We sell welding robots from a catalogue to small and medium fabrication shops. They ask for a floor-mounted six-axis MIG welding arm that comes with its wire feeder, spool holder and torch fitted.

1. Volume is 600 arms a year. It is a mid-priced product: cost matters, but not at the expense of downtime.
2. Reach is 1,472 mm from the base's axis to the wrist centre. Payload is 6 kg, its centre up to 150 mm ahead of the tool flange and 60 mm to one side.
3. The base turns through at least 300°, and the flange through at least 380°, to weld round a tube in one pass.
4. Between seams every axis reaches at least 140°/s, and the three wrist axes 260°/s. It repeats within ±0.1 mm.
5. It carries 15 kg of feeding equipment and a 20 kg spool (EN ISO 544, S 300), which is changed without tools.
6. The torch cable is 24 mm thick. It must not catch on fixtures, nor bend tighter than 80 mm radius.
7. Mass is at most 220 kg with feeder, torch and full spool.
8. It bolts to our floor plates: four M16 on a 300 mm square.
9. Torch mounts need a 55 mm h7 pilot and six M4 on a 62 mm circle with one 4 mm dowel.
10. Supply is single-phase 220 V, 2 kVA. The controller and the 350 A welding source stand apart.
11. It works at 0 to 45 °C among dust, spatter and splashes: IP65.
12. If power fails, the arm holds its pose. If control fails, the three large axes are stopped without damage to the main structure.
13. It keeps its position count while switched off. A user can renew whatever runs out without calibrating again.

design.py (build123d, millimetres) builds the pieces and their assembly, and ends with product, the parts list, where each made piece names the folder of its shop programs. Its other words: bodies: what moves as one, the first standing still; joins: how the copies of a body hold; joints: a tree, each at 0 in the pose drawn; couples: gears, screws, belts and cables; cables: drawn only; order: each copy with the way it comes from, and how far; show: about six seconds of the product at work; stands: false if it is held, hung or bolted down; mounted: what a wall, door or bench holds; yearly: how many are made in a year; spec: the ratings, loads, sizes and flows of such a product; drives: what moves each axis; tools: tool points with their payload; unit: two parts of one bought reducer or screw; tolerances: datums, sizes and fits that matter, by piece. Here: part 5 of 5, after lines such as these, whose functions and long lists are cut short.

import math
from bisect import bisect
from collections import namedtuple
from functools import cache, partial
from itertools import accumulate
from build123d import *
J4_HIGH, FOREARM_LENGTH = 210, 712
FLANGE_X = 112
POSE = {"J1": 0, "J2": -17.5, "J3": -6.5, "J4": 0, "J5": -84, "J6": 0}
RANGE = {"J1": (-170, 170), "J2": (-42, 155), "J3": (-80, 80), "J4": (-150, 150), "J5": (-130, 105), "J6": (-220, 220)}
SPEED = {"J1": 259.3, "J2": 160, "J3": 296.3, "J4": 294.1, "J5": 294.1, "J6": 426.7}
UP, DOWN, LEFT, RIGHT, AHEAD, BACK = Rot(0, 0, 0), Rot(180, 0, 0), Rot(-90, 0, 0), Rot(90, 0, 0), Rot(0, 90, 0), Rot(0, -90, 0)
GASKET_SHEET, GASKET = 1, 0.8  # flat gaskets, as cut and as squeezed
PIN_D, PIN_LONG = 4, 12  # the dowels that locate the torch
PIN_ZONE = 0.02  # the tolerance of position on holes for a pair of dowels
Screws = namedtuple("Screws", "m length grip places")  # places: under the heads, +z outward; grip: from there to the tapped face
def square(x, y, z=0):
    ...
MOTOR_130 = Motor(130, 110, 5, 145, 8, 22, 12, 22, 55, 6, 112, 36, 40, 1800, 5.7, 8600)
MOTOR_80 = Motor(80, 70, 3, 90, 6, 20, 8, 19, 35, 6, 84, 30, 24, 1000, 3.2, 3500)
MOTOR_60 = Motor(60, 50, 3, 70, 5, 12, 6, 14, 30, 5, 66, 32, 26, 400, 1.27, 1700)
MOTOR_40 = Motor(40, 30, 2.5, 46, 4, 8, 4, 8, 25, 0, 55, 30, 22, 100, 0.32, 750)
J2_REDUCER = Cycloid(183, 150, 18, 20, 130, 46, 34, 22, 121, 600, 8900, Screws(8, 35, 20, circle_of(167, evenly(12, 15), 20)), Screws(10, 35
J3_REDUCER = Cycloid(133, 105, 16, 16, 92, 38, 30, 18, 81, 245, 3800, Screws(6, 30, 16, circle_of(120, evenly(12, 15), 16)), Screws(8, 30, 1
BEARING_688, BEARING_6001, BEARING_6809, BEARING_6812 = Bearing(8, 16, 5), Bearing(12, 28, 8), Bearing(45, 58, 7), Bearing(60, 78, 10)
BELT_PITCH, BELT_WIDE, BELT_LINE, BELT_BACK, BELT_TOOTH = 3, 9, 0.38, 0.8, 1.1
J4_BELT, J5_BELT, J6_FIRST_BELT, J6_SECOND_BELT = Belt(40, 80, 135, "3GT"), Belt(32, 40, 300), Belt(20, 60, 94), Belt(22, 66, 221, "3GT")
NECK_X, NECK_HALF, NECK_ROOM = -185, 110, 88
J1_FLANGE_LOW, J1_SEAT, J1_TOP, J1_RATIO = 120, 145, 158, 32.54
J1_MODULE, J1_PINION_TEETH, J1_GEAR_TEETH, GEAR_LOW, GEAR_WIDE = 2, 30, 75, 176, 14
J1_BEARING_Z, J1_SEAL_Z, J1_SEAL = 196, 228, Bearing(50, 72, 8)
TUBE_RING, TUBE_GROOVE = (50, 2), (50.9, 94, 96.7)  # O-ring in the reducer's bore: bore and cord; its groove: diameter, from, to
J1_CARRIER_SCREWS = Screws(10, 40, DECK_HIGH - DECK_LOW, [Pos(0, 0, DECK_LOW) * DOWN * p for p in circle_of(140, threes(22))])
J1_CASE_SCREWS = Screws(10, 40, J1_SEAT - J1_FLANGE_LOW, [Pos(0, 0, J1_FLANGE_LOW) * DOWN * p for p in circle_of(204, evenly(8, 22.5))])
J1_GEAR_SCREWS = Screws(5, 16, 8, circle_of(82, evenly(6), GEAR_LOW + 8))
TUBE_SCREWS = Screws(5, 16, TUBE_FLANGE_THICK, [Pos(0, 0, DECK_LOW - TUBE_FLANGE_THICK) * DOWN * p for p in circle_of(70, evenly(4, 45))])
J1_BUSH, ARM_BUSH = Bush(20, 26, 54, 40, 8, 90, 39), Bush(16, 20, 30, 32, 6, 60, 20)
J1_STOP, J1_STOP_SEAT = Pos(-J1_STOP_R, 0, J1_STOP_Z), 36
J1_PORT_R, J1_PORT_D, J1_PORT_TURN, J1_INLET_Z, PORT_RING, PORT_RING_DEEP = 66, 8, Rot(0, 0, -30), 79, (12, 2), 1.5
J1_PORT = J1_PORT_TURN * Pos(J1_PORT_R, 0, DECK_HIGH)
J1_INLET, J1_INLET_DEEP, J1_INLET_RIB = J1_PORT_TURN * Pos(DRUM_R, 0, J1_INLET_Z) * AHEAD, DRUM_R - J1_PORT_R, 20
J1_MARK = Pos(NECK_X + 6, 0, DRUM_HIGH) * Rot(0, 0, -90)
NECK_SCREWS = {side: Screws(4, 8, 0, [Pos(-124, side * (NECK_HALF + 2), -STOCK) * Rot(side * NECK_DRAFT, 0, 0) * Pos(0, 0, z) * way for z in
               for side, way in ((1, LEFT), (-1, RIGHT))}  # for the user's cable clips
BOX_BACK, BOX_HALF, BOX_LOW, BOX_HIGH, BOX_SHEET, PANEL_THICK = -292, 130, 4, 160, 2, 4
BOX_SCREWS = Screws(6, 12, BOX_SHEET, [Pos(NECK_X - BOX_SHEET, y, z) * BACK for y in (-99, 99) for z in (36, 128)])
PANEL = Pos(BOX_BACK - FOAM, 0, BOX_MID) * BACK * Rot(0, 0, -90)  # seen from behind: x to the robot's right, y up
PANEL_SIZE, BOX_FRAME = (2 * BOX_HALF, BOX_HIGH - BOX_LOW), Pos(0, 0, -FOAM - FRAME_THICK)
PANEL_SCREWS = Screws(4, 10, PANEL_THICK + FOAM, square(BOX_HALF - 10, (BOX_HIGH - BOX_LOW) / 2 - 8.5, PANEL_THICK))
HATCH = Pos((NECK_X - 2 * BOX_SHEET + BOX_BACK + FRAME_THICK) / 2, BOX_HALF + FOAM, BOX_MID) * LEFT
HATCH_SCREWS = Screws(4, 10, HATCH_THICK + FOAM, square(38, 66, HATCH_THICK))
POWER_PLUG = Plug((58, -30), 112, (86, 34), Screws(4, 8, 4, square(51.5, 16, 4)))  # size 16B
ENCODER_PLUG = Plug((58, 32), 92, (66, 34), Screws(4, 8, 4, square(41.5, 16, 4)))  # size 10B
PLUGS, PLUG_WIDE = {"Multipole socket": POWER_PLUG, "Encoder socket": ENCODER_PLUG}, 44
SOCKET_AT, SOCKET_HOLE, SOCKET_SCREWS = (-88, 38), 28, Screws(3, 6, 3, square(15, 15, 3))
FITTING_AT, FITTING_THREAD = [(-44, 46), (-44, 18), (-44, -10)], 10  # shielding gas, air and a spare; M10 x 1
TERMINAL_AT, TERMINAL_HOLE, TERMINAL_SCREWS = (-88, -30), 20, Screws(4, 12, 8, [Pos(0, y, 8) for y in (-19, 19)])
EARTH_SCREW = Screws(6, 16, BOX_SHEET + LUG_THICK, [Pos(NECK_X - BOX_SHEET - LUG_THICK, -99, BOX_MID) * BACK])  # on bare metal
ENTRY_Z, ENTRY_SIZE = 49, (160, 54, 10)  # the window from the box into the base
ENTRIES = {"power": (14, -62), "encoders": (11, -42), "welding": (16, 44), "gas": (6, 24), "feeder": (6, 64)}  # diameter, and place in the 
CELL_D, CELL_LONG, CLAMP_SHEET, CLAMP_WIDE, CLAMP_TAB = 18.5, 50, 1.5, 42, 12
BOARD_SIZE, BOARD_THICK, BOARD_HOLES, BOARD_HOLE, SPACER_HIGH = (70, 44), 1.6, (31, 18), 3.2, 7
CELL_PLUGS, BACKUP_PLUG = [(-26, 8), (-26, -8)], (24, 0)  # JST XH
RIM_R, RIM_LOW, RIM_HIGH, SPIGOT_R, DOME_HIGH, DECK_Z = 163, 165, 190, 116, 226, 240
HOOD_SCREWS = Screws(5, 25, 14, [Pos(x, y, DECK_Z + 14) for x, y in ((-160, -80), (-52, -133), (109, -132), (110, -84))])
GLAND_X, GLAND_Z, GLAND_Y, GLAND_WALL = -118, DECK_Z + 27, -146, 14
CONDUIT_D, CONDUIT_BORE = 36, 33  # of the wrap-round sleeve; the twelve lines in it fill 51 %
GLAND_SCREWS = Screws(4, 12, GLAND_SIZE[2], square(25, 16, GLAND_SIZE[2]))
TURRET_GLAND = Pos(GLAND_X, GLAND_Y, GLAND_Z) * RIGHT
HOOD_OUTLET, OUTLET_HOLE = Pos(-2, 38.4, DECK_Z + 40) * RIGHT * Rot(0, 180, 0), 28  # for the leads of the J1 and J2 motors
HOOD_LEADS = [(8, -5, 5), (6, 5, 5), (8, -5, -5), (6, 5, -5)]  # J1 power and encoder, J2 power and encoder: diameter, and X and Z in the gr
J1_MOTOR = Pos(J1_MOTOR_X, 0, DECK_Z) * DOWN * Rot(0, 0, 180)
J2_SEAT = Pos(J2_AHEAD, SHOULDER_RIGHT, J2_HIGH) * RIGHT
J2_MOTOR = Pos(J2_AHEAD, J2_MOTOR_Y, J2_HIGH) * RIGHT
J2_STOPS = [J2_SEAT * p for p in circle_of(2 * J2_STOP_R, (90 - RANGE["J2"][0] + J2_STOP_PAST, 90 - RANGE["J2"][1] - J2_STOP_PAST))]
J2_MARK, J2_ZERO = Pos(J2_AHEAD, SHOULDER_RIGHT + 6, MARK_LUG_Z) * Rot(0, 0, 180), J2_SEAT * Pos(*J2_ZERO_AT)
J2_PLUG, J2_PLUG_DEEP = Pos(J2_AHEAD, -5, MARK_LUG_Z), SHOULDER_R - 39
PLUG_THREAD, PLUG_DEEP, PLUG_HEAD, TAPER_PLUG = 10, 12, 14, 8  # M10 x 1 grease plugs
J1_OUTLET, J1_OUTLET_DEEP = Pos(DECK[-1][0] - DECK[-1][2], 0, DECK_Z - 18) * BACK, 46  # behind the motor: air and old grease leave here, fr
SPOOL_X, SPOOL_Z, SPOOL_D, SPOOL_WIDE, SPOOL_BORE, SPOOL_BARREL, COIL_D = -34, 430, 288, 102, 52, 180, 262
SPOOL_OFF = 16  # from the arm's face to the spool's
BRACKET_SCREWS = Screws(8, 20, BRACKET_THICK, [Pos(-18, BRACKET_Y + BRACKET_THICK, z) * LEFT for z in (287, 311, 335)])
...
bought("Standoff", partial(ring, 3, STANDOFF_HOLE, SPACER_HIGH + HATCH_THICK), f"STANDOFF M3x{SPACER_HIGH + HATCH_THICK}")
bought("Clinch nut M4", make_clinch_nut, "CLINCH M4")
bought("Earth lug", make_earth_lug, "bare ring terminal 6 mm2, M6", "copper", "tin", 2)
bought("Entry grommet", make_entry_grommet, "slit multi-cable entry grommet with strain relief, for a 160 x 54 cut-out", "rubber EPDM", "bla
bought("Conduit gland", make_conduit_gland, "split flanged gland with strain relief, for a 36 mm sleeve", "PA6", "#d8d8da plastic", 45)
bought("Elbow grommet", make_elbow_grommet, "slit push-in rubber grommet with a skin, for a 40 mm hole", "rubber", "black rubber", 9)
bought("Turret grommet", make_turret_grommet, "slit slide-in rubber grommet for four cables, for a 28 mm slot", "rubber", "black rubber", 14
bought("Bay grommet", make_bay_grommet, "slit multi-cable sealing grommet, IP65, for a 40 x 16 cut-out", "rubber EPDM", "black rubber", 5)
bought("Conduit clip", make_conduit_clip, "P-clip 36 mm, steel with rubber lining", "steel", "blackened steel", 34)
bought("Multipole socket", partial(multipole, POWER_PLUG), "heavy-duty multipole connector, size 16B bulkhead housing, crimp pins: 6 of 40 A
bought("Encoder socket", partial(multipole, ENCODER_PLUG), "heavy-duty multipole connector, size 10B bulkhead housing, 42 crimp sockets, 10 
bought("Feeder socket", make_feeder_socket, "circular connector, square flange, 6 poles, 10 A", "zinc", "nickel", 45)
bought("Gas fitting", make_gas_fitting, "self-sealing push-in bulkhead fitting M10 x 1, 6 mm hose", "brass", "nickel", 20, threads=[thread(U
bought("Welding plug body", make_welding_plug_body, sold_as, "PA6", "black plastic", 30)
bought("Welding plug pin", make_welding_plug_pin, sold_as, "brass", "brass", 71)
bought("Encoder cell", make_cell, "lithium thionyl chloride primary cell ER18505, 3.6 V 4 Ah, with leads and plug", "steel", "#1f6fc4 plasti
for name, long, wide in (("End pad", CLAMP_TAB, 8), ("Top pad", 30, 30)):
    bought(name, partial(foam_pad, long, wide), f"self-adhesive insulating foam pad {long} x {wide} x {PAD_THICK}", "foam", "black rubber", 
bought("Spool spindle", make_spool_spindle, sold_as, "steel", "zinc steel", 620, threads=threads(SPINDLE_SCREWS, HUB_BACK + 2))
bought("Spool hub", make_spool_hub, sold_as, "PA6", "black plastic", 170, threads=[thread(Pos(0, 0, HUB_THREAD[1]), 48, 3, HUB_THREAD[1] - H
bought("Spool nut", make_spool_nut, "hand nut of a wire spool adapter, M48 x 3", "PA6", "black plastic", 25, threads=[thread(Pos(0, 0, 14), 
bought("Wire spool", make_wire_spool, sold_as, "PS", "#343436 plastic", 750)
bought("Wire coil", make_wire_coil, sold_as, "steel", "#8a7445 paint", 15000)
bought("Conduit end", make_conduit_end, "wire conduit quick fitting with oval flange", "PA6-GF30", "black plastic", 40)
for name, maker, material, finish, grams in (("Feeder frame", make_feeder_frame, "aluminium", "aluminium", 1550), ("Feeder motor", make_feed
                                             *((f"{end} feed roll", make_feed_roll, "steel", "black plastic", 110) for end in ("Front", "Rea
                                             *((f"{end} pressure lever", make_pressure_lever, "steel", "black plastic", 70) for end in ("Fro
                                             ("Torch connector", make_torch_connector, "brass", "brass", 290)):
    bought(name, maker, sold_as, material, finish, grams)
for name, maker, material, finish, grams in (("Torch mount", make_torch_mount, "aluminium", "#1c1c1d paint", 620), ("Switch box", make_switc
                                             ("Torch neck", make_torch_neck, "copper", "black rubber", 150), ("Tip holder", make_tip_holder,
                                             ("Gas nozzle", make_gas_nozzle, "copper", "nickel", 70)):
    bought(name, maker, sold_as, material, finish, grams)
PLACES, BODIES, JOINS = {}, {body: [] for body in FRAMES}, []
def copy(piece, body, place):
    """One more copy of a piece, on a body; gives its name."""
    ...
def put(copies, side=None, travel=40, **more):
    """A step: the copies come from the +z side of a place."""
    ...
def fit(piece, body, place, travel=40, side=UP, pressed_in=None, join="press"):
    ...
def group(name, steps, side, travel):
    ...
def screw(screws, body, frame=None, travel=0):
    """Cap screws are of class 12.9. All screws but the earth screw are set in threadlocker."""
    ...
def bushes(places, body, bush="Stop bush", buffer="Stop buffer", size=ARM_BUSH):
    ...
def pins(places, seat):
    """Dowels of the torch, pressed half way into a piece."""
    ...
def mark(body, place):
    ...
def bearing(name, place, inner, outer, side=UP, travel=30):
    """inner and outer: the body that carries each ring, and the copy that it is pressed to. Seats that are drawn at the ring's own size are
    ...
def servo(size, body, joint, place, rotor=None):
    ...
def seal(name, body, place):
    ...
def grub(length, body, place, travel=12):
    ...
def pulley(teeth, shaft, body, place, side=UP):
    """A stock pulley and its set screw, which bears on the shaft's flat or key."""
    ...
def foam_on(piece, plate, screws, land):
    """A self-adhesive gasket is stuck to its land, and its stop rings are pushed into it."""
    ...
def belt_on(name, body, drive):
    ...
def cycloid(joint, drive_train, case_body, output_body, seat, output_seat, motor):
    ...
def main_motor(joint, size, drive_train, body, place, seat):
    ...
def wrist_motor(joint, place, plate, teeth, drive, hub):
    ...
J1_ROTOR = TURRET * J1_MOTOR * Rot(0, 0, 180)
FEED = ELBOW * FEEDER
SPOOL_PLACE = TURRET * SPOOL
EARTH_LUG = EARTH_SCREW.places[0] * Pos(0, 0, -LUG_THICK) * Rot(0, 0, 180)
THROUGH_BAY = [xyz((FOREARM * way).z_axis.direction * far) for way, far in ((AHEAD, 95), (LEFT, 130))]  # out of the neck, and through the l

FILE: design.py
ORDER = [
    # base and J1
    put(copy("Base", "base", BASE)), *bushes([J1_STOP], "base", "J1 stop bush", "J1 stop buffer", J1_BUSH), *(screw(screws, "base") for screws in NECK_SCREWS.values()),
    seal("Port", "base", BASE * J1_PORT * Pos(0, 0, PORT_RING[1] / 2 - PORT_RING_DEEP)), fit("Taper plug", "base", BASE * J1_INLET, 12),
    *group("turret", [
        put(copy("Turret", "turret", TURRET)),
        *group("J1 reducer", [
            put([copy("J1 reducer carrier", "base", BASE), copy("J1 reducer case", "turret", TURRET), copy("J1 reducer input", "J1 input", TURRET)]),
            seal("J1", "turret", Pos(0, 0, J1_SEAT + 6.3)), fit("Centre gear", "J1 input", TURRET), screw(J1_GEAR_SCREWS, "J1 input", TURRET),
            bearing("Bearing 6812", Pos(0, 0, J1_BEARING_Z), ("J1 input", "J1 reducer input-1"), ("turret", None))], DOWN, 90),
        screw(J1_CASE_SCREWS, "turret")], UP, 100),
    screw(J1_CARRIER_SCREWS, "base"),
    *group("cable tube", [put(copy("Cable tube", "base", BASE)), seal("Tube", "base", Pos(0, 0, sum(TUBE_GROOVE[1:]) / 2))], DOWN, 250), screw(TUBE_SCREWS, "base"),
    fit("J1 lip seal", "turret", Pos(0, 0, J1_SEAL_Z + J1_SEAL.wide) * DOWN, 25, DOWN, "Turret-1"),
    *group("J1 motor", [
        servo("130", "turret", "J1", TURRET * J1_MOTOR, J1_ROTOR), seal("Motor 130", "turret", TURRET * J1_MOTOR * Pos(0, 0, -0.5)), fit("J1 pinion", "J1 rotor", J1_ROTOR, 60),
        fit("End washer", "J1 rotor", J1_ROTOR * Pos(0, 0, PINION_SEAT)), screw(Screws(6, 16, 2.5, [Pos(0, 0, PINION_SEAT + PINION_WASHER[2])]), "J1 rotor", J1_ROTOR)], UP, 130),
    screw(motor_screws(MOTOR_130), "turret", TURRET * J1_MOTOR), fit("Grease plug", "turret", TURRET * J2_PLUG, 12), fit("Taper plug", "turret", TURRET * J1_OUTLET, 12),
    *mark("base", J1_MARK), *mark("turret", J2_MARK),
    *group("turret cover", [put(copy("Turret cover", "turret", TURRET * Pos(0, 0, DECK_Z))), put(copy("Turret grommet", "turret", TURRET * HOOD_OUTLET), DOWN, 60)], UP, 20),
    screw(HOOD_SCREWS, "turret"), fit("Conduit gland", "turret", TURRET * TURRET_GLAND, 10), screw(GLAND_SCREWS, "turret", TURRET * TURRET_GLAND),
    # J2 and the lower arm
    *cycloid("J2", J2_DRIVE_TRAIN, "turret", "lower arm", TURRET * J2_SEAT, ARM * J2_ON_ARM, TURRET * J2_MOTOR), *bushes(J2_STOPS, "turret"),
    *main_motor("J2", "130", J2_DRIVE_TRAIN, "turret", TURRET * J2_MOTOR, TURRET * J2_SEAT),
    *group("lower arm", [put(copy("Lower arm", "lower arm", ARM)), *bushes([J2_DOG], "lower arm"), *bushes(J3_STOPS, "lower arm", "Elbow stop bush", "Elbow stop buffer"),
                         *(seal("Arm", "lower arm", ARM * p * Pos(0, 0, ARM_RING[1] / 2 - ARM_RING_DEEP)) for p in ARM_RING_SEATS)], ARM * RIGHT, 60),
    screw(J2_REDUCER.output_screws, "lower arm", ARM * J2_ON_ARM), put([copy("Grease plug", "lower arm", ARM * p) for p in ARM_PLUGS], ARM * RIGHT, 12),
    put([copy("Conduit clip", "lower arm", ARM * p * Rot(0, 0, 180)) for p in CLIP_SCREWS.places], ARM * RIGHT), screw(CLIP_SCREWS, "lower arm"),
    # elbow, with J3 and J4
    *group("elbow", [
        put(copy("Elbow housing", "elbow", ELBOW)), *cycloid("J3", J3_DRIVE_TRAIN, "elbow", "lower arm", ELBOW * J3_SEAT, ARM * J3_ON_ARM, ELBOW * J3_MOTOR),
        *main_motor("J3", "80", J3_DRIVE_TRAIN, "elbow", ELBOW * J3_MOTOR, ELBOW * J3_SEAT), fit("Stop block", "elbow", ELBOW * J3_BLOCK), screw(BLOCK_SCREWS, "elbow", ELBOW * J3_BLOCK),
        fit("Taper plug", "elbow", ELBOW * J3_INLET, 12),
        *group("J4 reducer", [
            put([copy("J4 reducer case", "elbow", J4_UNIT), copy("J4 reducer output", "forearm", FOREARM * J4_ON_FOREARM), copy("J4 wave generator", "J4 input", J4_UNIT)]),
            fit("Dowel", "forearm", FOREARM * J4_ON_FOREARM * J4_DOWEL * Pos(0, 0, -DOWEL_LONG / 2), 12, pressed_in="J4 reducer output-1"), fit("J4 drive shaft", "J4 input", J4_UNIT, 20, DOWN), screw(J4_INPUT_SCREWS, "J4 input", J4_UNIT)], J4_UNIT, 170),
        screw(J4_CASE_SCREWS, "elbow", J4_UNIT), bearing("Bearing 6812", ELBOW * J4_AXIS * Pos(J4_BEARING_X, 0, 0) * AHEAD, ("J4 input", "J4 drive shaft-1"), ("elbow", None), DOWN, 50),
        fit("J4 pulley", "J4 input", J4_UNIT * J4_PULLEY), screw(J4_PULLEY_SCREWS, "J4 input", J4_UNIT * J4_PULLEY),
        *group("J4 motor", [
            servo("60", "elbow", "J4", ELBOW * J4_MOTOR, clocked(ELBOW * J4_MOTOR, J4_DRIVE.small)), fit("Motor gasket", "elbow", ELBOW * J4_MOTOR, 32),
            *pulley(J4_BELT.small, MOTOR_60.shaft, "J4 rotor", J4_DRIVE.small)], ELBOW * J4_MOTOR * DOWN, 60),
        fit("J4 motor plate", "elbow", ELBOW * J4_PLATE, 45), screw(J4_PLATE_SCREWS, "elbow", ELBOW * J4_MOTOR, 140), belt_on("J4", "elbow", J4_DRIVE),
        *group("jack screw", [screw(JACK_SCREW, "elbow"), fit("Lock nut", "elbow", ELBOW * JACK, 20, DOWN)], ELBOW * JACK, 25),
        *(fit("Plate dowel", "elbow", ELBOW * REAR_PLATE * p * Pos(0, 0, -PIN_LONG), 8, pressed_in="Elbow housing-1") for p in REAR_PIN_HOLES),
        fit("Rear gasket", "elbow", ELBOW * REAR_PLATE * Pos(0, 0, -GASKET), 10), *group("rear plate", [
            put(copy("Rear plate", "elbow", ELBOW * REAR_PLATE)), fit("J4 belt", "elbow", ELBOW * REAR_PLATE * SPARE_BELT * Pos(0, 0, -BELT_WIDE / 2), 12, DOWN),
            *(fit("Belt clip", "elbow", ELBOW * REAR_PLATE * p, 12) for p in BELT_CLIPS), screw(BELT_CLIP_SCREWS, "elbow", ELBOW * REAR_PLATE)], ELBOW * REAR_PLATE, 14), screw(REAR_PLATE_SCREWS, "elbow", ELBOW * REAR_PLATE),
        fit("Elbow grommet", "elbow", ELBOW * ELBOW_GROMMET, 12, pressed_in="Elbow housing-1"),
        fit("Elbow cover", "elbow", ELBOW * SIDE_COVER), screw(SIDE_COVER_SCREWS, "elbow"), fit("Conduit gland", "elbow", ELBOW * ELBOW_GLAND, 10), screw(GLAND_SCREWS, "elbow", ELBOW * ELBOW_GLAND)], ARM * LEFT, 80),
    screw(J3_REDUCER.output_screws, "lower arm", ARM * J3_ON_ARM),
    # forearm and J5
    *group("forearm", [
        put(copy("Forearm", "forearm", FOREARM)), fit("J4 lip seal", "forearm", FOREARM * NECK_SHOULDER * Pos(0, 0, J4_SEAL_GAP), 18, DOWN, "Forearm-1"),
        bearing("Bearing 6809", FOREARM * NECK_SHOULDER * DOWN, ("elbow", None), ("forearm", "Forearm-1"))], FOREARM * AHEAD, 40),
    put([copy("Washer screw", "forearm", FOREARM * J4_ON_FOREARM * p) for p in J4_LOWER_SCREWS.places], FOREARM * AHEAD, 360),
    *(put(copy("Washer screw", "forearm", FOREARM * J4_ON_FOREARM * p), path=THROUGH_BAY) for p in J4_UPPER_SCREWS.places),
    fit("Sleeve gasket", "elbow", ELBOW * REAR_PLATE * Pos(0, 0, REAR_PLATE_THICK), 10), fit("J4 sleeve", "elbow", ELBOW * REAR_PLATE, SLEEVE_LONG + 2), screw(SLEEVE_SCREWS, "elbow", ELBOW * REAR_PLATE),
    *(fit("Taper plug", "forearm", FOREARM * p, 12) for p in DRIVER_HOLES + [p * Pos(0, 0, TAPER_PLUG - WEB) for p in WEB_HOLES[1] + WEB_HOLES[-1]]),
    put(copy("Bay grommet", "forearm", FOREARM * BAY_ENTRY), path=THROUGH_BAY),
    fit("Wrist housing", "wrist", WRIST, 120, AHEAD),
    *group("J5 reducer", [
        put([copy("J5 reducer case", "forearm", J5_UNIT), copy("J5 reducer output", "wrist", WRIST * J5_SEAT), copy("J5 wave generator", "J5 input", J5_UNIT)]),
        *pulley(J5_BELT.large, J5_SHAFT, "J5 input", J5_PULLEY)], J5_UNIT * DOWN, 60),
    screw(J5_CASE_SCREWS, "forearm", J5_UNIT), screw(J5_OUTPUT_SCREWS, "wrist", WRIST * J5_SEAT),
    fit("End cap", "wrist", WRIST * Pos(0, EAR_GAP + 3, 0) * LEFT, 70, pressed_in="Wrist housing-1"),

    # J6
    *group("trunnion", [
        put(copy("Trunnion", "wrist", WRIST * TRUNNION)),
        bearing("Bearing 3008", WRIST * TRUNNION * Pos(0, 0, MITRE_SEAT), ("J6 input", "Wrist pulley shaft-1"), ("wrist", "Trunnion-1"), DOWN),
        bearing("Bearing 6809", FOREARM * Pos(0, FORK_BEARING_Y, 0) * LEFT, ("wrist", "Trunnion-1"), ("forearm", None)),
        fit("Wrist pulley shaft", "J6 input", clocked(WRIST * TRUNNION, J6_MITRE)), fit("Shim", "J6 input", J6_MITRE * Pos(0, 0, MITRE_BACK), 20, DOWN), fit("Mitre gear", "J6 input", J6_MITRE, 20, DOWN, "Wrist pulley shaft-1"),
        fit("End screw", "J6 input", J6_MITRE * Pos(0, 0, MITRE_TOE) * DOWN, 12)], WRIST * TRUNNION, 50),
    grub(LOCK_LONG, "wrist", WRIST * TRUNNION_LOCK * Pos(0, 0, LOCK_LONG - LOCK_DEEP - 0.3)), fit("Taper plug", "wrist", WRIST * J6_INLET, 12),
    *group("pinion", [
        put(copy("Pinion shaft", "J6 pinion", J6_PINION)),
        bearing("Bearing 6001", J6_PINION * Pos(0, 0, PINION_BEARINGS_X[1]), ("J6 pinion", "Pinion shaft-1"), ("wrist", "Eccentric bush-1"), DOWN, 50),
        fit("Inner spacer", "J6 pinion", J6_PINION, 45, DOWN), fit("Eccentric bush", "wrist", J6_ECCENTRIC, 50, DOWN),
        bearing("Bearing 6001", J6_PINION * Pos(0, 0, PINION_BEARINGS_X[0]), ("J6 pinion", "Pinion shaft-1"), ("wrist", "Eccentric bush-1"), DOWN),
        fit("Mitre spacer", "J6 pinion", J6_PINION, 20, DOWN), fit("Shim", "J6 pinion", J6_PINION * Pos(0, 0, MITRE_BACK), 20, DOWN), fit("Mitre gear", "J6 pinion", J6_PINION, 20, DOWN, "Pinion shaft-1"),
        fit("End screw", "J6 pinion", J6_PINION * Pos(0, 0, MITRE_TOE) * DOWN, 12)], J6_PINION, 80),
    fit("Circlip", "wrist", J6_ECCENTRIC * Pos(0, 0, PINION_SHOULDER), 30), *(grub(ROCKER_LONG, "wrist", WRIST * p * Pos(0, 0, ROCKER_LONG), 25) for p in ROCKERS),
    fit("Mesh cover", "wrist", WRIST * MESH_COVER, 10), put([copy("Countersunk screw", "wrist", WRIST * MESH_COVER * p) for p in MESH_SCREWS.places], WRIST * MESH_COVER, 8),
    *group("wrist sleeve", [put(copy("Wrist sleeve", "wrist", WRIST * J6_AXIS)), seal("Wrist", "wrist", WRIST * J6_AXIS * Pos(0, 0, sum(WRIST_GROOVE[1:]) / 2))], WRIST * J6_AXIS, 30),
    seal("Sleeve", "wrist", WRIST * J6_AXIS * Pos(0, 0, sum(SLEEVE_GROOVE[1:]) / 2)),
    *group("flange", [
        put(copy("Bearing housing", "wrist", WRIST * J6_AXIS)), fit("J6 lip seal", "wrist", WRIST * J6_AXIS * Pos(0, 0, BEARING_HOUSING_FRONT - 1) * DOWN, 10, DOWN, "Bearing housing-1"),
        bearing("Crossed roller", TOOL * Pos(0, 0, ROLLER_X), ("flange", "Tool flange-1"), ("wrist", "Bearing housing-1"), DOWN),
        fit("Tool flange", "flange", TOOL), fit("Hollow gear", "flange", TOOL, 20, DOWN), screw(J6_GEAR_SCREWS, "flange")], TOOL, 40),
    screw(HOUSING_SCREWS, "wrist", WRIST * J6_AXIS),
    # wrist motors, belts and covers
    *wrist_motor("J5", FOREARM * J5_MOTOR, FOREARM * J5_PLATE, J5_BELT.small, J5_DRIVE, UP), belt_on("J5", "forearm", J5_DRIVE),
    *group("bearing seat", [
        put(copy("Intermediate shaft", "J6 idler", J6_IDLER)),
        bearing("Bearing 688", FOREARM * IDLER * Pos(0, 0, SEAT_THICK - BEARING_688.wide), ("J6 idler", "Intermediate shaft-1"), ("forearm", None), DOWN),
        fit("Bearing seat", "forearm", FOREARM * IDLER, side=DOWN),
        bearing("Bearing 688", FOREARM * IDLER * Pos(0, 0, -SEAT_DEEP), ("J6 idler", "Intermediate shaft-1"), ("forearm", None), DOWN),
        fit("E-clip", "J6 idler", J6_IDLER * Pos(0, 0, -SEAT_DEEP - 0.9), 15, BACK),
        *pulley(J6_SECOND_BELT.small, SHAFT_8, "J6 idler", J6_SECOND.small)], FOREARM * IDLER, 70),
    screw(SEAT_SCREWS, "forearm", FOREARM * IDLER),
    *wrist_motor("J6", FOREARM * J6_MOTOR, FOREARM * J6_PLATE, J6_FIRST_BELT.small, J6_FIRST, DOWN), belt_on("J6 first", "forearm", J6_FIRST), belt_on("J6 second", "forearm", J6_SECOND),
    fit("Cover gasket", "forearm", FOREARM * Pos(0, CHEEK_Y + GASKET_SHEET, 0) * RIGHT, 20, DOWN), fit("Left cover", "forearm", FOREARM * Pos(0, COVER_Y, 0), 20, LEFT), screw(COVER_SCREWS[1], "forearm"),
    fit("Cover gasket", "forearm", FOREARM * Pos(0, -CHEEK_Y, 0) * RIGHT, 20), fit("Right cover", "forearm", FOREARM * Pos(0, -COVER_Y, 0), 20, RIGHT), screw(COVER_SCREWS[-1], "forearm"),
    *mark("forearm", MARK),
    # connector box
    *group("connector box", [
        put(copy("Connector box", "base", BASE)), *(fit("Clinch nut M4", "base", BASE * p, 10, UP, "Connector box-1") for p in HATCH_NUTS),
        fit("Box frame", "base", BASE * PANEL * BOX_FRAME, 10, UP, "Connector box-1", "weld"), fit("Entry grommet", "base", BASE * ENTRY, 115, DOWN, "Connector box-1")], BASE * BACK, 30),
    screw(BOX_SCREWS, "base", travel=125), fit("Earth lug", "base", BASE * EARTH_LUG, 60), screw(EARTH_SCREW, "base", travel=60),
    *foam_on("Panel gasket", BASE * PANEL, PANEL_SCREWS, "Box frame-1"), fit("Connector panel", "base", BASE * PANEL, 10), screw(PANEL_SCREWS, "base", BASE * PANEL),
    *(step for piece, plug in PLUGS.items() for step in (fit(piece, "base", BASE * PANEL * Pos(*plug.at, PANEL_THICK), 20), screw(on_panel(plug.at, plug.screws), "base", BASE * PANEL))),
    fit("Feeder socket", "base", BASE * PANEL * Pos(*SOCKET_AT, PANEL_THICK), 20), screw(on_panel(SOCKET_AT, SOCKET_SCREWS), "base", BASE * PANEL),
    put([copy(piece, "base", BASE * PANEL * Pos(*TERMINAL_AT, PANEL_THICK)) for piece in ("Welding plug body", "Welding plug pin")], BASE * PANEL, 30), screw(on_panel(TERMINAL_AT, TERMINAL_SCREWS), "base", BASE * PANEL),
    put([copy("Gas fitting", "base", BASE * PANEL * Pos(*at, PANEL_THICK)) for at in FITTING_AT], BASE * PANEL, 15),
    *foam_on("Hatch gasket", BASE * HATCH, HATCH_SCREWS, "Connector box-1"),
    *group("battery hatch", [
        put(copy("Battery hatch", "base", BASE * HATCH)), *(fit("Standoff", "base", BASE * p, 12, DOWN, "Battery hatch-1") for p in STANDOFFS), fit("Battery board", "base", BASE * BOARD, 20),
        screw(Screws(3, 6, BOARD_THICK, square(*BOARD_HOLES, BOARD_THICK)), "base", BASE * BOARD), *(put(copy("Encoder cell", "base", BASE * p), BASE * BOARD, 30) for p in CELLS),
        *group("battery clamp", [put(copy("Battery clamp", "base", BASE * CELL_CLAMP)), fit("Top pad", "base", BASE * TOP_PAD_SEAT, 25, UP, "Battery clamp-1", "glue"),
                                 *(fit("End pad", "base", BASE * p, 5, UP, "Battery clamp-1", "glue") for p in END_PADS)], BASE * CELL_CLAMP, 30),
        screw(CELL_SCREWS, "base", BASE * CELL_CLAMP)], BASE * HATCH, 40),
    put([copy("Hatch screw", "base", BASE * HATCH * p) for p in HATCH_SCREWS.places], BASE * HATCH, 12),
    # spool, feeder and torch
    *group("spool holder", [
        put(copy("Spool bracket", "turret", TURRET)), fit("Spool arm", "turret", TURRET, 10, LEFT), screw(SPOOL_ARM_SCREWS, "turret"),
        fit("Conduit end", "turret", TURRET * WIRE_INLET, 30), screw(INLET_SCREWS, "turret", TURRET * WIRE_INLET), put(copy("Spool guard", "turret", SPOOL_PLACE), SPOOL_PLACE, 130), screw(GUARD_SCREWS, "turret", SPOOL_PLACE),
        put([copy("Spool spindle", "turret", SPOOL_PLACE), copy("Spool hub", "spool", SPOOL_PLACE)], SPOOL_PLACE, 130), screw(SPINDLE_SCREWS, "turret", SPOOL_PLACE)], TURRET * LEFT, 30),
    screw(BRACKET_SCREWS, "turret"),
    put([copy(piece, "spool", SPOOL_PLACE * Pos(0, 0, SPOOL_OFF)) for piece in ("Wire spool", "Wire coil")], SPOOL_PLACE, 125), fit("Spool nut", "spool", SPOOL_PLACE * Pos(0, 0, HUB_FRONT), 20),
    fit("Feeder tray", "elbow", ELBOW, 10), screw(TRAY_SCREWS, "elbow"),
    put([*(copy(piece, "elbow", FEED) for piece in ("Feeder frame", "Feeder motor")),
         *(copy(f"{end} feed roll", "elbow", FEED * Pos(x, 14, ROLL_Z) * LEFT) for end, x in (("Front", ROLL_X), ("Rear", -ROLL_X))),
         *(copy(f"{end} pressure lever", "elbow", FEED * p) for end, p in zip(("Front", "Rear"), LEVERS)),
         copy("Torch connector", "elbow", FEED * Pos(67, 0, WIRE_HIGH) * J6_AXIS)], ELBOW, 30),
    screw(FEEDER_SCREWS, "elbow", FEED, 190),
    *group("adapter", [put(copy("Torch adapter", "flange", TOOL)), *pins([TOOL_PIN * DOWN, *ADAPTER_PINS], "Torch adapter-1")], TOOL, 10), screw(TOOL_SCREWS, "flange"),
    fit("Torch strap", "flange", TOOL * STRAP, 10), screw(STRAP_SCREWS, "flange"),
    *group("saddle", [put(copy("Clamp saddle", "flange", TOOL)), *pins([*SADDLE_PINS, TORCH_KEY * Pos(0, 0, KEY_PROUD - PIN_LONG / 2)], "Clamp saddle-1")], TOOL * LEFT, 30), screw(SADDLE_SCREWS, "flange"),
    put([*(copy(piece, "flange", TOOL) for piece in ("Torch mount", "Switch box", "Neck nut", "Torch neck")), *(copy(piece, "flange", TOOL * NECK_END) for piece in ("Tip holder", "Contact tip", "Gas nozzle"))], TOOL * LEFT, 60),
    fit("Clamp cap", "flange", TOOL, 30, LEFT), screw(CLAMP_SCREWS, "flange")]
JOINS += [["Trunnion-1", "Wrist housing-1", "press"], ["Wrist sleeve-1", "Wrist housing-1", "press"], ["Bay grommet-1", "Forearm-1", "press"], ["Clamp cap-1", "Torch mount-1", "clamp"], ["Clamp saddle-1", "Torch mount-1", "clamp"]]


def copies(piece):
    shape = MAKERS[piece]()
    return [place * shape for place in PLACES[piece]]


# ================================================================ cables
# Supply, all from the control cabinet (220 V single phase, 2 kVA), whose two-channel stop circuit cuts the drives and drops the brakes:
#   motor power, 220 V from six drives: J1 and J2 7.5 A (22 A peak, 1.5 mm2, on the inlet's 40 A pins), J3 4.5 A, J4 2.6 A, J5 and J6 1 A; the long inlet, power harness, one lead to each motor
#   earth: from the power inlet to a screw of its own in the base, and a core in each motor's power lead
#   brakes, 24 V 3 A from the cabinet's brake relays: a pair in each motor's power lead
#   encoders, 5 V 1 A and one serial pair each from the drives: the short socket, encoder harness, one lead to each encoder
#   encoder backup, 3.6 V 0.3 mA: two cells, each through its fuse and diode on the battery board, into the encoder harness
#   wire feeder and gas valve, 24 V 5 A, and the collision switch, to a safety input: round socket, feeder lead, switch lead
#   welding current, 350 A at 60 % duty from the welding source: panel plug, welding cable (H01N2-D, 70 mm2), torch connector, torch cable; shielding gas: fitting, hose, torch connector, torch cable
# All lines are sheathed and run without a break. They are drawn in from the base, small plugs first; grommets, glands and sleeve are split and close round them.
def cable(diameter, finish, *points):
    """points: (body, place, direction), in that body's frame."""
    return {"d": diameter, "finish": finish, "through": [[body, xyz((FRAMES[body] * Pos(*at)).position), xyz((Rot(*FRAMES[body].orientation) * Pos(*way)).position.normalized())] for body, at, way in points]}


def on_socket(body, motor, place, k, way=None):
    """The end of a lead, in a straight plug or, with `way`, in an angled one."""
    return body, tuple((place * socket_tips(motor)[k] * Pos(-2 * bool(way), 0, 0)).position), way or tuple(place.x_axis.direction)


def riser(line, finish, start, lane):
    """From the panel, under the deck, up the J1 tube and through the turret cover to the gland; it keeps its lane in the bundle."""
    (u, v), (diameter, entry) = lane, ENTRIES[line]
    return cable(diameter, finish, ("base", tuple((PANEL * Pos(*start)).position), (1, 0, 0)), *(("base", (NECK_X + along, entry, ENTRY_Z), (1, 0, 0)) for along in (-6, 5)),
                 ("base", (-56, v * 1.6, 20 - u), (1, -entry / 300, 0)), ("base", (u, v, 76), (0, 0, 1)),
                 ("turret", (u, v, 232), (0, 0, 1)), ("turret", (u - 2, -50, 284 + v), (-0.15, -1, 0)), ("turret", (-60 + u * 0.2, -95 - u, 276 + v), (-1, -0.1, -0.15)),
                 ("turret", (GLAND_X + u, GLAND_Y, GLAND_Z + v), (-0.1, -1, 0)))


def from_elbow_gland(lane):
    x, z = SIDE_GLAND.position.X + lane[0], SIDE_GLAND.position.Z + lane[1]
    return ("elbow", (x, SIDE_BOX_Y - SIDE_COVER_HIGH, z), (0, 1, 0)), ("elbow", (x, -58, z - 10), (0, 1, -0.15))


def to_elbow_motor(lane, diameter, x, z, *rest):
    hole = ELBOW_GROMMET.position + Vector(x, 3, z)
    return cable(diameter, "black rubber", *from_elbow_gland(lane), ("elbow", (162 + lane[0], -2, 111 + lane[1] * 0.8), (-0.6, 1, 0)), ("elbow", tuple(hole), (-0.1, 1, 0)), *rest)


def out_of_elbow(diameter, finish, lane, *rest):
    y, z = 3 + lane[0], 112 + lane[1]
    return cable(diameter, finish, *from_elbow_gland(lane), ("elbow", (110, y, z), (-1, 0.05, 0)), ("elbow", (62, y + 2, z), (-1, 0, 0)), *rest)


def through_j4(y, z):
    return ("elbow", (6, y + math.copysign(20, y), 176), (0, 0, 1)), ("elbow", (52, y, J4_HIGH + z), (1, 0, 0)), ("forearm", (-462, y, z), (1, 0, 0))


def over_wrist(y):
    """The sag and the bow of the torch's lines."""
    return ("forearm", (-325, y, -24), (1, 0, 0.25)), ("wrist", (23, y, 2), (1, 0, 0.32))


TORCH_END = FLANGE_X + ADAPTER_LONG + 2
CABLES = [
    riser("power", "orange rubber", (*POWER_PLUG.at, -10), (-4.5, -7.5)), riser("encoders", "green rubber", (ENCODER_PLUG.at[0], ENCODER_PLUG.at[1] - 8, -10), (8.5, -4.5)),
    riser("welding", "black rubber", (*TERMINAL_AT, -20), (0, 8)), riser("gas", "blue plastic", (*FITTING_AT[0], -8), (-12, 3)), riser("feeder", "grey rubber", (*SOCKET_AT, -10), (12, 5)),
    cable(3.6, "#9acd32 plastic", ("base", tuple((PANEL * Pos(POWER_PLUG.at[0] + 34, POWER_PLUG.at[1], -10)).position), (1, 0, 0)), ("base", (-206, -99, 48), (1, 0, 0)), ("base", tuple((EARTH_LUG * Pos(12, 0, 2.75)).position), (0, 0, 1))),

    *(cable(3, "red plastic", ("base", tuple((p * Pos(0, 0, CELL_LONG)).position), (0, -0.6, 1)), ("base", tuple((BOARD * Pos(*over)).position), way),
            ("base", tuple((BOARD * Pos(*plug, 8)).position), (0, 1, 0))) for p, plug, over, way in zip(CELLS, CELL_PLUGS, ((-21, -4, 30), (-14, -15, 22)), ((-0.4, 0, 1), (-1, 0, 0.6)))),
    # the backup lead lies in a coil, which lets the hatch come out by 200 mm
    cable(5, "grey rubber", ("base", tuple((BOARD * Pos(*BACKUP_PLUG, 8)).position), (0, -1, 0)), ("base", (-200, 20, 144), (0, -1, 0)), ("base", (-232, -12, 144), (-1, 0, 0)), ("base", (-264, 20, 142), (0, 1, 0)),
          ("base", (-234, 50, 132), (1, 0, -0.2)), ("base", (-204, 18, 126), (0, -1, 0)), ("base", tuple((PANEL * Pos(ENCODER_PLUG.at[0] + 24, ENCODER_PLUG.at[1], -10)).position), (-1, 0, 0))),
    # J1 and J2 motors, branched off under the turret cover
    *(cable(d, "black rubber", ("turret", tuple(HOOD_OUTLET.position + Vector(x * 2.4, -36, z - 3)), (-x / 30, 1, 0.2)), ("turret", tuple(HOOD_OUTLET.position + Vector(x, 0, z)), (0, 1, 0)), *rest) for (d, x, z), rest in zip(HOOD_LEADS, (
        [("turret", (-12, 53, 322), (0.1, -0.1, 1)), on_socket("turret", MOTOR_130, J1_MOTOR, 0)], [("turret", (16, 52, 330), (0.3, -0.2, 1)), on_socket("turret", MOTOR_130, J1_MOTOR, 1)],
        [("turret", (-26, 59, 318), (-0.1, 0, 1)), ("turret", (-16, 62, 372), (0.3, 0.3, 1)), ("turret", (16, 104, 425), (0.3, 0.6, 0.7)), on_socket("turret", MOTOR_130, J2_MOTOR, 0)],
        [("turret", (4, 55, 312), (0, 0, 1)), ("turret", (8, 57, 362), (0.1, 0.3, 1)), ("turret", (34, 140, 410), (0.2, 0.8, 0.5)), on_socket("turret", MOTOR_130, J2_MOTOR, 1)]))),
    # the sleeve that takes the rest of the harness to the elbow, with a loop for J2 and one for J3
    cable(CONDUIT_D, "black rubber", ("turret", (GLAND_X, GLAND_Y, GLAND_Z), (0, -1, 0)), ("turret", (GLAND_X, GLAND_Y - 22, GLAND_Z), (0, -1, 0)), ("turret", (-8, -276, 268), (1, 0, 0)), ("turret", (136, -222, 330), (0.6, 0.4, 0.7)),
          ("lower arm", (-6, -188, 20), (-0.2, 0, 1)), *(("lower arm", (CLIP_X - CLIP_OFF, CLIP_Y - CONDUIT_D / 2 - 1.8, p.position.Z), (0, 0, 1)) for p in CLIP_SCREWS.places),
          ("lower arm", (-32, -216, 520), (0.1, -0.35, 1)), ("elbow", (66, -246, 78), (0.85, 0.05, 0.5)), *(("elbow", tuple((SIDE_GLAND * Pos(0, 0, out)).position), (0, 1, 0)) for out in (22, 0))),
    # J3 and J4 motors
    to_elbow_motor((6.5, -11), *ELBOW_LEADS[0], ("elbow", (96, 88, 96), (-1, 0.3, -0.2)), ("elbow", (24, 102, 90), (-1, 0, -0.4)), on_socket("elbow", MOTOR_80, J3_MOTOR, 0)),
    to_elbow_motor((12, -6), *ELBOW_LEADS[1], ("elbow", (98, 102, 94), (-1, 0.5, -0.2)), ("elbow", (24, 128, 86), (-1, 0.1, -0.4)), on_socket("elbow", MOTOR_80, J3_MOTOR, 1)),
    to_elbow_motor((8.5, 4), *ELBOW_LEADS[2], ("elbow", (158, 96, 130), (0.5, 0.6, 0.7)), on_socket("elbow", MOTOR_60, J4_MOTOR, 0)),
    to_elbow_motor((13.5, 1), *ELBOW_LEADS[3], ("elbow", (182, 96, 130), (0.7, 0.5, 0.6)), on_socket("elbow", MOTOR_60, J4_MOTOR, 1)),
    # welding current, gas and the feeder's motor
    out_of_elbow(ENTRIES["welding"][0], "black rubber", (-8, 0), ("elbow", (26, -2, 111), (-1, 0, 0)), ("elbow", (-25, 0, 162), (0, 0, 1))),
    out_of_elbow(ENTRIES["gas"][0], "black rubber", (3, -5), ("elbow", (14, 26, 110), (-1, 0.3, 0.4)), ("elbow", (-25, 12, 186), (0, -0.6, 1))),
    out_of_elbow(ENTRIES["feeder"][0], "black rubber", (-1, -10.5), ("elbow", (14, -20, 100), (-1, -0.7, 0.3)), ("elbow", (-48, -46, 166), (-1, 0, 0.5))),
    # J5 and J6 motors, through the J4 sleeve and the bay's grommet; J6's leads have a loop, so that they are plugged in at the right window
    *(out_of_elbow(WRIST_LEAD, "black rubber", lane, *through_j4(y, z), ("forearm", tuple((BAY_ENTRY * Pos(hole, 0, -2)).position), (1, 0, 0)), *rest) for lane, (y, z), hole, rest in zip(
        ((1, 6), (3, 1), (0, 11), (-5, 10.5)), ((3, 16.5), (8.5, 14.5), (-3, 16.5), (-8.5, 14.5)), BAY_LEADS, (
            [on_socket("forearm", MOTOR_40, J5_MOTOR, 0, (0.3, 0, 1))], [on_socket("forearm", MOTOR_40, J5_MOTOR, 1, (0, 1, 0.3))],
            *([("forearm", (-420, y, 54), (0, 0, 1)), ("forearm", (-403, y, 72), (1, 0, 0)), ("forearm", (-310, y + 2, 70.5), (1, 0, 0)), ("forearm", (-294, y - 10, 59), (0, -1, -1)), on_socket("forearm", MOTOR_40, J6_MOTOR, k)]
              for k, y in enumerate((2, -22)))))),
    # collision switch, beside the torch cable
    out_of_elbow(3, "black rubber", (4.5, 9), *through_j4(16, 5), *over_wrist(14.5), ("flange", (15, 0, TORCH_END), (0.1, 0, 1))),
    # the torch cable is 860 long, 13 more than lies between its ends at J5 = 0. Nothing holds it between the J4 sleeve and the torch: it sags under the
    # tunnel and bows out of the open fork as the wrist bends, where it has room for a radius of 90 at either end of J5's range
    cable(TORCH_CABLE, "black rubber", ("elbow", tuple((FEEDER * Pos(113, 0, WIRE_HIGH)).position), (1, 0, 0.1)), ("elbow", (58, 0, J4_HIGH - 6), (1, 0, 0.08)), ("forearm", (-462, 0, -5), (1, 0, -0.08)),
          *over_wrist(0), ("flange", (0, 0, TORCH_END), (0, 0, 1))),
    # wire conduit, 1.4 m long so that it follows the arm to full reach; and the wire from the spool
    cable(11, "black rubber", ("turret", tuple((WIRE_INLET * Pos(0, 0, 22)).position), (0, 0, 1)), ("turret", (-271, 218, 752), (-0.8, -0.6, 0.1)), ("lower arm", (-742, -137, 671), (0.3, -0.7, 0.7)),
          ("elbow", tuple((FEEDER * Pos(-78, 0, WIRE_HIGH)).position), (1, 0, 0))),
    cable(1, "copper", ("turret", (SPOOL_X - COIL_D / 2, 264, SPOOL_Z), (0, 0, 1)), ("turret", tuple((WIRE_INLET * Pos(0, 0, 20)).position), (0, 0, 1)))]


# ================================================================ product
def hinge(name, on, moves, place, **more):
    return {"name": name, "type": "hinge", "on": on, "moves": moves, "at": xyz(place.position), "axis": xyz(place.z_axis.direction), **more}


def axis(name, on, moves, place):
    return hinge(name, on, moves, place, range=[end - POSE[name] for end in RANGE[name]])


def drive(joint, motor, size, number, ratio, efficiency, limit, steady=math.inf, **more):
    """limit and steady: the peak and the steady torque that the gearing bears."""
    rated = min(motor.torque * ratio * efficiency, steady)
    return {"joint": joint, "by": [f"Motor {size} stator-{number}", f"Motor {size} rotor-{number}"], "rated": round(rated), "peak": round(min(3 * rated, limit)), "speed": SPEED[joint], "brake": True, **more}


def step_down(belt):
    return belt.large / belt.small


def paired_holes(places):
    """The tolerances of holes whose dowels go into another piece two at a time."""
    return {"features": [{"at": xyz((p * Pos(0, 0, -PIN_D / 2)).position), "d": PIN_D, "size": "H7", "position": PIN_ZONE} for p in places]}


def aim(**angles):
    return {joint: angle - POSE[joint] for joint, angle in angles.items()}


if __name__ == "__main__":
    assembly = Compound(children=[
        *copies("Base"),  # Base
        *copies("J1 stop bush"),  # J1 stop bush
        *copies("J1 stop buffer"),  # J1 stop buffer
        *copies("Stop bush"),  # Stop bush
        *copies("Stop buffer"),  # Stop buffer
        *copies("Turret"),  # Turret
        *copies("Centre gear"),  # Centre gear
        *copies("Cable tube"),  # Cable tube
        *copies("J1 pinion"),  # J1 pinion
        *copies("Turret cover"),  # Turret cover
        *copies("Lower arm"),  # Lower arm
        *copies("Elbow stop bush"),  # Elbow stop bush
        *copies("Elbow stop buffer"),  # Elbow stop buffer
        *copies("Elbow housing"),  # Elbow housing
        *copies("Stop block"),  # Stop block
        *copies("J4 drive shaft"),  # J4 drive shaft
        *copies("J4 pulley"),  # J4 pulley
        *copies("J4 motor plate"),  # J4 motor plate
        *copies("Rear gasket"),  # Rear gasket
        *copies("Rear plate"),  # Rear plate
        *copies("Belt clip"),  # Belt clip
        *copies("Sleeve gasket"),  # Sleeve gasket
        *copies("Motor gasket"),  # Motor gasket
        *copies("J4 sleeve"),  # J4 sleeve
        *copies("Elbow cover"),  # Elbow cover
        *copies("Forearm"),  # Forearm
        *copies("Wrist housing"),  # Wrist housing
        *copies("Trunnion"),  # Trunnion
        *copies("Wrist pulley shaft"),  # Wrist pulley shaft
        *copies("Pinion shaft"),  # Pinion shaft
        *copies("Inner spacer"),  # Inner spacer
        *copies("Eccentric bush"),  # Eccentric bush
        *copies("Mitre spacer"),  # Mitre spacer
        *copies("Wrist sleeve"),  # Wrist sleeve
        *copies("Mesh cover"),  # Mesh cover
        *copies("Bearing housing"),  # Bearing housing
        *copies("Tool flange"),  # Tool flange
        *copies("Hollow gear"),  # Hollow gear
        *copies("Wrist motor plate"),  # Wrist motor plate
        *copies("Bearing seat"),  # Bearing seat
        *copies("Intermediate shaft"),  # Intermediate shaft
        *copies("Cover gasket"),  # Cover gasket
        *copies("Left cover"),  # Left cover
        *copies("Right cover"),  # Right cover
        *copies("Zero mark"),  # Zero mark
        *copies("Connector box"),  # Connector box
        *copies("Box frame"),  # Box frame
        *copies("Battery hatch"),  # Battery hatch
        *copies("Hatch gasket"),  # Hatch gasket
        *copies("Battery board"),  # Battery board
        *copies("Battery clamp"),  # Battery clamp
        *copies("Panel gasket"),  # Panel gasket
        *copies("Connector panel"),  # Connector panel
        *copies("Spool bracket"),  # Spool bracket
        *copies("Spool arm"),  # Spool arm
        *copies("Spool guard"),  # Spool guard
        *copies("Feeder tray"),  # Feeder tray
        *copies("Torch adapter"),  # Torch adapter
        *copies("Torch strap"),  # Torch strap
        *copies("Clamp saddle"),  # Clamp saddle
        *copies("Clamp cap"),  # Clamp cap
        *copies("J1 reducer carrier"),  # J1 reducer carrier
        *copies("J1 reducer case"),  # J1 reducer case
        *copies("J1 reducer input"),  # J1 reducer input
        *copies("J1 O-ring"),  # J1 O-ring
        *copies("Bearing 6812 inner ring"),  # Bearing 6812 inner ring
        *copies("Bearing 6812 outer ring"),  # Bearing 6812 outer ring
        *copies("Tube O-ring"),  # Tube O-ring
        *copies("Port O-ring"),  # Port O-ring
        *copies("J1 lip seal"),  # J1 lip seal
        *copies("Motor 130 stator"),  # Motor 130 stator
        *copies("Motor 130 brake"),  # Motor 130 brake
        *copies("Motor 130 encoder"),  # Motor 130 encoder
        *copies("Motor 130 rotor"),  # Motor 130 rotor
        *copies("Motor 130 O-ring"),  # Motor 130 O-ring
        *copies("End washer"),  # End washer
        *copies("Grease plug"),  # Grease plug
        *copies("Taper plug"),  # Taper plug
        *copies("Conduit gland"),  # Conduit gland
        *copies("Turret grommet"),  # Turret grommet
        *copies("J2 reducer case"),  # J2 reducer case
        *copies("J2 reducer output"),  # J2 reducer output
        *copies("J2 input gear"),  # J2 input gear
        *copies("J2 O-ring"),  # J2 O-ring
        *copies("Arm O-ring"),  # Arm O-ring
        *copies("Conduit clip"),  # Conduit clip
        *copies("J3 reducer case"),  # J3 reducer case
        *copies("J3 reducer output"),  # J3 reducer output
        *copies("J3 input gear"),  # J3 input gear
        *copies("J3 O-ring"),  # J3 O-ring
        *copies("Motor 80 stator"),  # Motor 80 stator
        *copies("Motor 80 brake"),  # Motor 80 brake
        *copies("Motor 80 encoder"),  # Motor 80 encoder
        *copies("Motor 80 rotor"),  # Motor 80 rotor
        *copies("Motor 80 O-ring"),  # Motor 80 O-ring
        *copies("J4 reducer case"),  # J4 reducer case
        *copies("J4 reducer output"),  # J4 reducer output
        *copies("J4 wave generator"),  # J4 wave generator
        *copies("Dowel"),  # Dowel
        *copies("Plate dowel"),  # Plate dowel
        *copies("Motor 60 stator"),  # Motor 60 stator
        *copies("Motor 60 brake"),  # Motor 60 brake
        *copies("Motor 60 encoder"),  # Motor 60 encoder
        *copies("Motor 60 rotor"),  # Motor 60 rotor
        *copies("Pulley 40x14"),  # Pulley 40x14
        *copies("J4 belt"),  # J4 belt
        *copies("Lock nut"),  # Lock nut
        *copies("Elbow grommet"),  # Elbow grommet
        *copies("J4 lip seal"),  # J4 lip seal
        *copies("Washer screw"),  # Washer screw
        *copies("Bay grommet"),  # Bay grommet
        *copies("J5 reducer case"),  # J5 reducer case
        *copies("J5 reducer output"),  # J5 reducer output
        *copies("J5 wave generator"),  # J5 wave generator
        *copies("Pulley 40x10"),  # Pulley 40x10
        *copies("End cap"),  # End cap
        *copies("Bearing 3008 inner ring"),  # Bearing 3008 inner ring
        *copies("Bearing 3008 outer ring"),  # Bearing 3008 outer ring
        *copies("Bearing 6809 inner ring"),  # Bearing 6809 inner ring
        *copies("Bearing 6809 outer ring"),  # Bearing 6809 outer ring
        *copies("Mitre gear"),  # Mitre gear
        *copies("Shim"),  # Shim
        *copies("End screw"),  # End screw
        *copies("Bearing 6001 inner ring"),  # Bearing 6001 inner ring
        *copies("Bearing 6001 outer ring"),  # Bearing 6001 outer ring
        *copies("Circlip"),  # Circlip
        *copies("Countersunk screw"),  # Countersunk screw
        *copies("Wrist O-ring"),  # Wrist O-ring
        *copies("Sleeve O-ring"),  # Sleeve O-ring
        *copies("J6 lip seal"),  # J6 lip seal
        *copies("Crossed roller inner ring"),  # Crossed roller inner ring
        *copies("Crossed roller outer ring"),  # Crossed roller outer ring
        *copies("Motor 40 stator"),  # Motor 40 stator
        *copies("Motor 40 brake"),  # Motor 40 brake
        *copies("Motor 40 encoder"),  # Motor 40 encoder
        *copies("Motor 40 rotor"),  # Motor 40 rotor
        *copies("Pulley 32x8"),  # Pulley 32x8
        *copies("J5 belt"),  # J5 belt
        *copies("Bearing 688 inner ring"),  # Bearing 688 inner ring
        *copies("Bearing 688 outer ring"),  # Bearing 688 outer ring
        *copies("E-clip"),  # E-clip
        *copies("Pulley 20x8"),  # Pulley 20x8
        *copies("Pulley 22x8"),  # Pulley 22x8
        *copies("J6 first belt"),  # J6 first belt
        *copies("J6 second belt"),  # J6 second belt
        *copies("Clinch nut M4"),  # Clinch nut M4
        *copies("Standoff"),  # Standoff
        *copies("Gasket stop ring"),  # Gasket stop ring
        *copies("Hatch screw"),  # Hatch screw
        *copies("Entry grommet"),  # Entry grommet
        *copies("Encoder cell"),  # Encoder cell
        *copies("Top pad"),  # Top pad
        *copies("End pad"),  # End pad
        *copies("Earth lug"),  # Earth lug
        *copies("Multipole socket"),  # Multipole socket
        *copies("Encoder socket"),  # Encoder socket
        *copies("Feeder socket"),  # Feeder socket
        *copies("Welding plug body"),  # Welding plug body
        *copies("Welding plug pin"),  # Welding plug pin
        *copies("Gas fitting"),  # Gas fitting
        *copies("Conduit end"),  # Conduit end
        *copies("Spool spindle"),  # Spool spindle
        *copies("Spool hub"),  # Spool hub
        *copies("Wire spool"),  # Wire spool
        *copies("Wire coil"),  # Wire coil
        *copies("Spool nut"),  # Spool nut
        *copies("Feeder frame"),  # Feeder frame
        *copies("Feeder motor"),  # Feeder motor
        *copies("Front feed roll"),  # Front feed roll
        *copies("Rear feed roll"),  # Rear feed roll
        *copies("Front pressure lever"),  # Front pressure lever
        *copies("Rear pressure lever"),  # Rear pressure lever
        *copies("Torch connector"),  # Torch connector
        *copies("Torch dowel"),  # Torch dowel
        *copies("Torch mount"),  # Torch mount
        *copies("Switch box"),  # Switch box
        *copies("Neck nut"),  # Neck nut
        *copies("Torch neck"),  # Torch neck
        *copies("Tip holder"),  # Tip holder
        *copies("Contact tip"),  # Contact tip
        *copies("Gas nozzle"),  # Gas nozzle
        *copies("Screw M8x35"),  # Screw M8x35
        *copies("Screw M8x90"),  # Screw M8x90
        *copies("Screw M6x60"),  # Screw M6x60
        *copies("Screw M5x16"),  # Screw M5x16
        *copies("Screw M10x40"),  # Screw M10x40
        *copies("Screw M6x16"),  # Screw M6x16
        *copies("Screw M8x22"),  # Screw M8x22
        *copies("Screw M5x25"),  # Screw M5x25
        *copies("Screw M6x35"),  # Screw M6x35
        *copies("Screw M10x35"),  # Screw M10x35
        *copies("Screw M6x12"),  # Screw M6x12
        *copies("Screw M6x30"),  # Screw M6x30
        *copies("Screw M6x20"),  # Screw M6x20
        *copies("Screw M6x50"),  # Screw M6x50
        *copies("Screw M4x10"),  # Screw M4x10
        *copies("Screw M5x20"),  # Screw M5x20
        *copies("Screw M3x12"),  # Screw M3x12
        *copies("Set screw M4x5"),  # Set screw M4x5
        *copies("Screw M4x16"),  # Screw M4x16
        *copies("Screw M4x12"),  # Screw M4x12
        *copies("Screw M4x8"),  # Screw M4x8
        *copies("Screw M8x30"),  # Screw M8x30
        *copies("Set screw M4x6"),  # Set screw M4x6
        *copies("Set screw M4x10"),  # Set screw M4x10
        *copies("Set screw M4x16"),  # Set screw M4x16
        *copies("Screw M3x14"),  # Screw M3x14
        *copies("Screw M3x16"),  # Screw M3x16
        *copies("Screw M4x25"),  # Screw M4x25
        *copies("Screw M3x8"),  # Screw M3x8
        *copies("Screw M3x6"),  # Screw M3x6
        *copies("Screw M8x20"),  # Screw M8x20
        *copies("Screw M5x12"),  # Screw M5x12
        *copies("Screw M4x20"),  # Screw M4x20
    ])

J1_GEARS, J6_GEARS = J1_GEAR_TEETH / J1_PINION_TEETH, J6_GEAR_TEETH / J6_PINION_TEETH
product = {
    "name": "Six-axis MIG welding arm",
    "yearly": 600,
    "pieces": PIECES,
    "bodies": BODIES,
    "joins": JOINS,

    "joints": [
        axis("J1", "base", "turret", Pos(0, 0, J1_SEAT)), axis("J2", "turret", "lower arm", TURRET * J2_SEAT * DOWN), axis("J3", "lower arm", "elbow", ELBOW * J3_SEAT * DOWN),
        axis("J4", "elbow", "forearm", J4_UNIT), axis("J5", "forearm", "wrist", FOREARM * RIGHT), axis("J6", "wrist", "flange", TOOL * Pos(0, 0, ROLLER_X)),
        hinge("J1 input", "turret", "J1 input", Pos(0, 0, GEAR_LOW)), hinge("J1 rotor", "turret", "J1 rotor", TURRET * J1_MOTOR * DOWN),
        hinge("J2 rotor", "turret", "J2 rotor", TURRET * J2_MOTOR * DOWN), hinge("J3 rotor", "elbow", "J3 rotor", ELBOW * J3_MOTOR * DOWN),
        hinge("J4 input", "elbow", "J4 input", J4_UNIT), hinge("J4 rotor", "elbow", "J4 rotor", ELBOW * J4_MOTOR * DOWN),
        hinge("J5 input", "forearm", "J5 input", J5_UNIT * DOWN), hinge("J5 rotor", "forearm", "J5 rotor", FOREARM * J5_MOTOR),
        hinge("J6 pinion", "wrist", "J6 pinion", J6_PINION * Pos(0, 0, PINION_SHOULDER)), hinge("J6 input", "wrist", "J6 input", WRIST * TRUNNION),
        hinge("J6 idler", "forearm", "J6 idler", FOREARM * IDLER), hinge("J6 rotor", "forearm", "J6 rotor", FOREARM * J6_MOTOR),
        hinge("spool", "turret", "spool", SPOOL_PLACE * Pos(0, 0, SPOOL_WIDE / 2), holds_by=["Spool spindle-1", "Spool hub-1"])],
    "couples": [
        {"follows": "J1 input", "drive": "J1", "ratio": -J1_RATIO, "between": ["J1 reducer input-1", "J1 reducer carrier-1"], "unit": True},
        {"follows": "J1 rotor", "drive": "J1 input", "ratio": -J1_GEARS, "between": ["J1 pinion-1", "Centre gear-1"]},
        {"follows": "J2 rotor", "drive": "J2", "ratio": J2_REDUCER.ratio, "between": ["J2 input gear-1", "J2 reducer output-1"], "unit": True},
        {"follows": "J3 rotor", "drive": "J3", "ratio": -J3_REDUCER.ratio, "between": ["J3 input gear-1", "J3 reducer output-1"], "unit": True},
        {"follows": "J4 input", "drive": "J4", "ratio": -J4_RATIO, "between": ["J4 wave generator-1", "J4 reducer output-1"], "unit": True},
        {"follows": "J4 rotor", "drive": "J4 input", "between": ["Pulley 40x14-1", "J4 pulley-1"], "belt": "J4 belt-1"},
        {"follows": "J5 input", "drive": "J5", "ratio": -J5_RATIO, "between": ["J5 wave generator-1", "J5 reducer output-1"], "unit": True},
        {"follows": "J5 rotor", "drive": "J5 input", "between": ["Pulley 32x8-1", "Pulley 40x10-1"], "belt": "J5 belt-1"},
        {"follows": "J6 pinion", "drive": "J6", "ratio": -J6_GEARS, "between": ["Pinion shaft-1", "Hollow gear-1"]},
        {"follows": "J6 input", "drive": "J6 pinion", "ratio": -1, "between": ["Mitre gear-1", "Mitre gear-2"]},
        # the wrist pulley lies on the J5 axis, so the J6 motor also turns by nine times J5's angle to keep J6 still; only its turn for J6 is coupled
        {"follows": "J6 idler", "drive": "J6 input", "between": ["Pulley 22x8-1", "Wrist pulley shaft-1"], "belt": "J6 second belt-1"},
        {"follows": "J6 rotor", "drive": "J6 idler", "between": ["Pulley 20x8-1", "Intermediate shaft-1"], "belt": "J6 first belt-1"}],
    "drives": [
        drive("J1", MOTOR_130, 130, 1, J1_GEARS * J1_RATIO, 0.8, 1225), drive("J2", MOTOR_130, 130, 2, J2_REDUCER.ratio, 0.8, 2.5 * J2_REDUCER.rated),
        drive("J3", MOTOR_80, 80, 1, J3_REDUCER.ratio, 0.8, 2.5 * J3_REDUCER.rated), drive("J4", MOTOR_60, 60, 1, J4_RATIO * step_down(J4_BELT), 0.69, 216, 76),
        drive("J5", MOTOR_40, 40, 1, J5_RATIO * step_down(J5_BELT), 0.69, 43), drive("J6", MOTOR_40, 40, 2, J6_GEARS * step_down(J6_FIRST_BELT) * step_down(J6_SECOND_BELT), 0.8, 24, 12, **{"with": "J5"})],
    "tools": [{"on": "Tool flange-1", "at": xyz((TOOL * Pos(0, 0, FLANGE_X)).position), "payload_kg": 6}],
    "tolerances": {"Elbow housing": paired_holes([REAR_PLATE * p for p in REAR_PINS]), "Rear plate": paired_holes(REAR_PIN_HOLES),
                   "Torch adapter": paired_holes(ADAPTER_PINS), "Torch strap": paired_holes(STRAP_PINS), "Clamp saddle": paired_holes(SADDLE_PINS)},
    "cables": CABLES,
    "order": ORDER,
    "show": [
        {"move": aim(J1=-35, J2=8, J3=8, J4=25, J5=-60, J6=-110), "seconds": 1.3},
        {"move": {**aim(J1=-30, J2=30, J3=6, J4=20, J5=-42, J6=-110), "spool": 0}, "seconds": 0.7},
        {"move": {**aim(J1=0, J2=19, J3=21, J4=0, J5=-38, J6=0), "spool": 45}, "seconds": 1.2, "steady": True},
        {"move": {**aim(J1=30, J2=30, J3=6, J4=-20, J5=-42, J6=115), "spool": 90}, "seconds": 1.2, "steady": True},
        {"move": aim(J1=35, J2=8, J3=0, J4=-45, J5=-60, J6=115), "seconds": 0.6},
        {"move": aim(**POSE), "seconds": 1.2}],
    "stands": False,
    "mounted": ["Base-1"],
    "spec": {
        "grams": 170000 + 28000,
        "volts": 220, "watts": 2000,
        "ip": 65,
        "mates": [["Tool flange-1", "PCD 62"], ["Base-1", "holes 300"]],
        "loads": [{"on": "Tool flange-1", "newtons": 60, "way": [0, 0, -1]}, {"on": "Feeder tray-1", "newtons": 150, "way": [0, 0, -1]}, {"on": "Spool spindle-1", "newtons": 200, "way": [0, 0, -1]}]}}
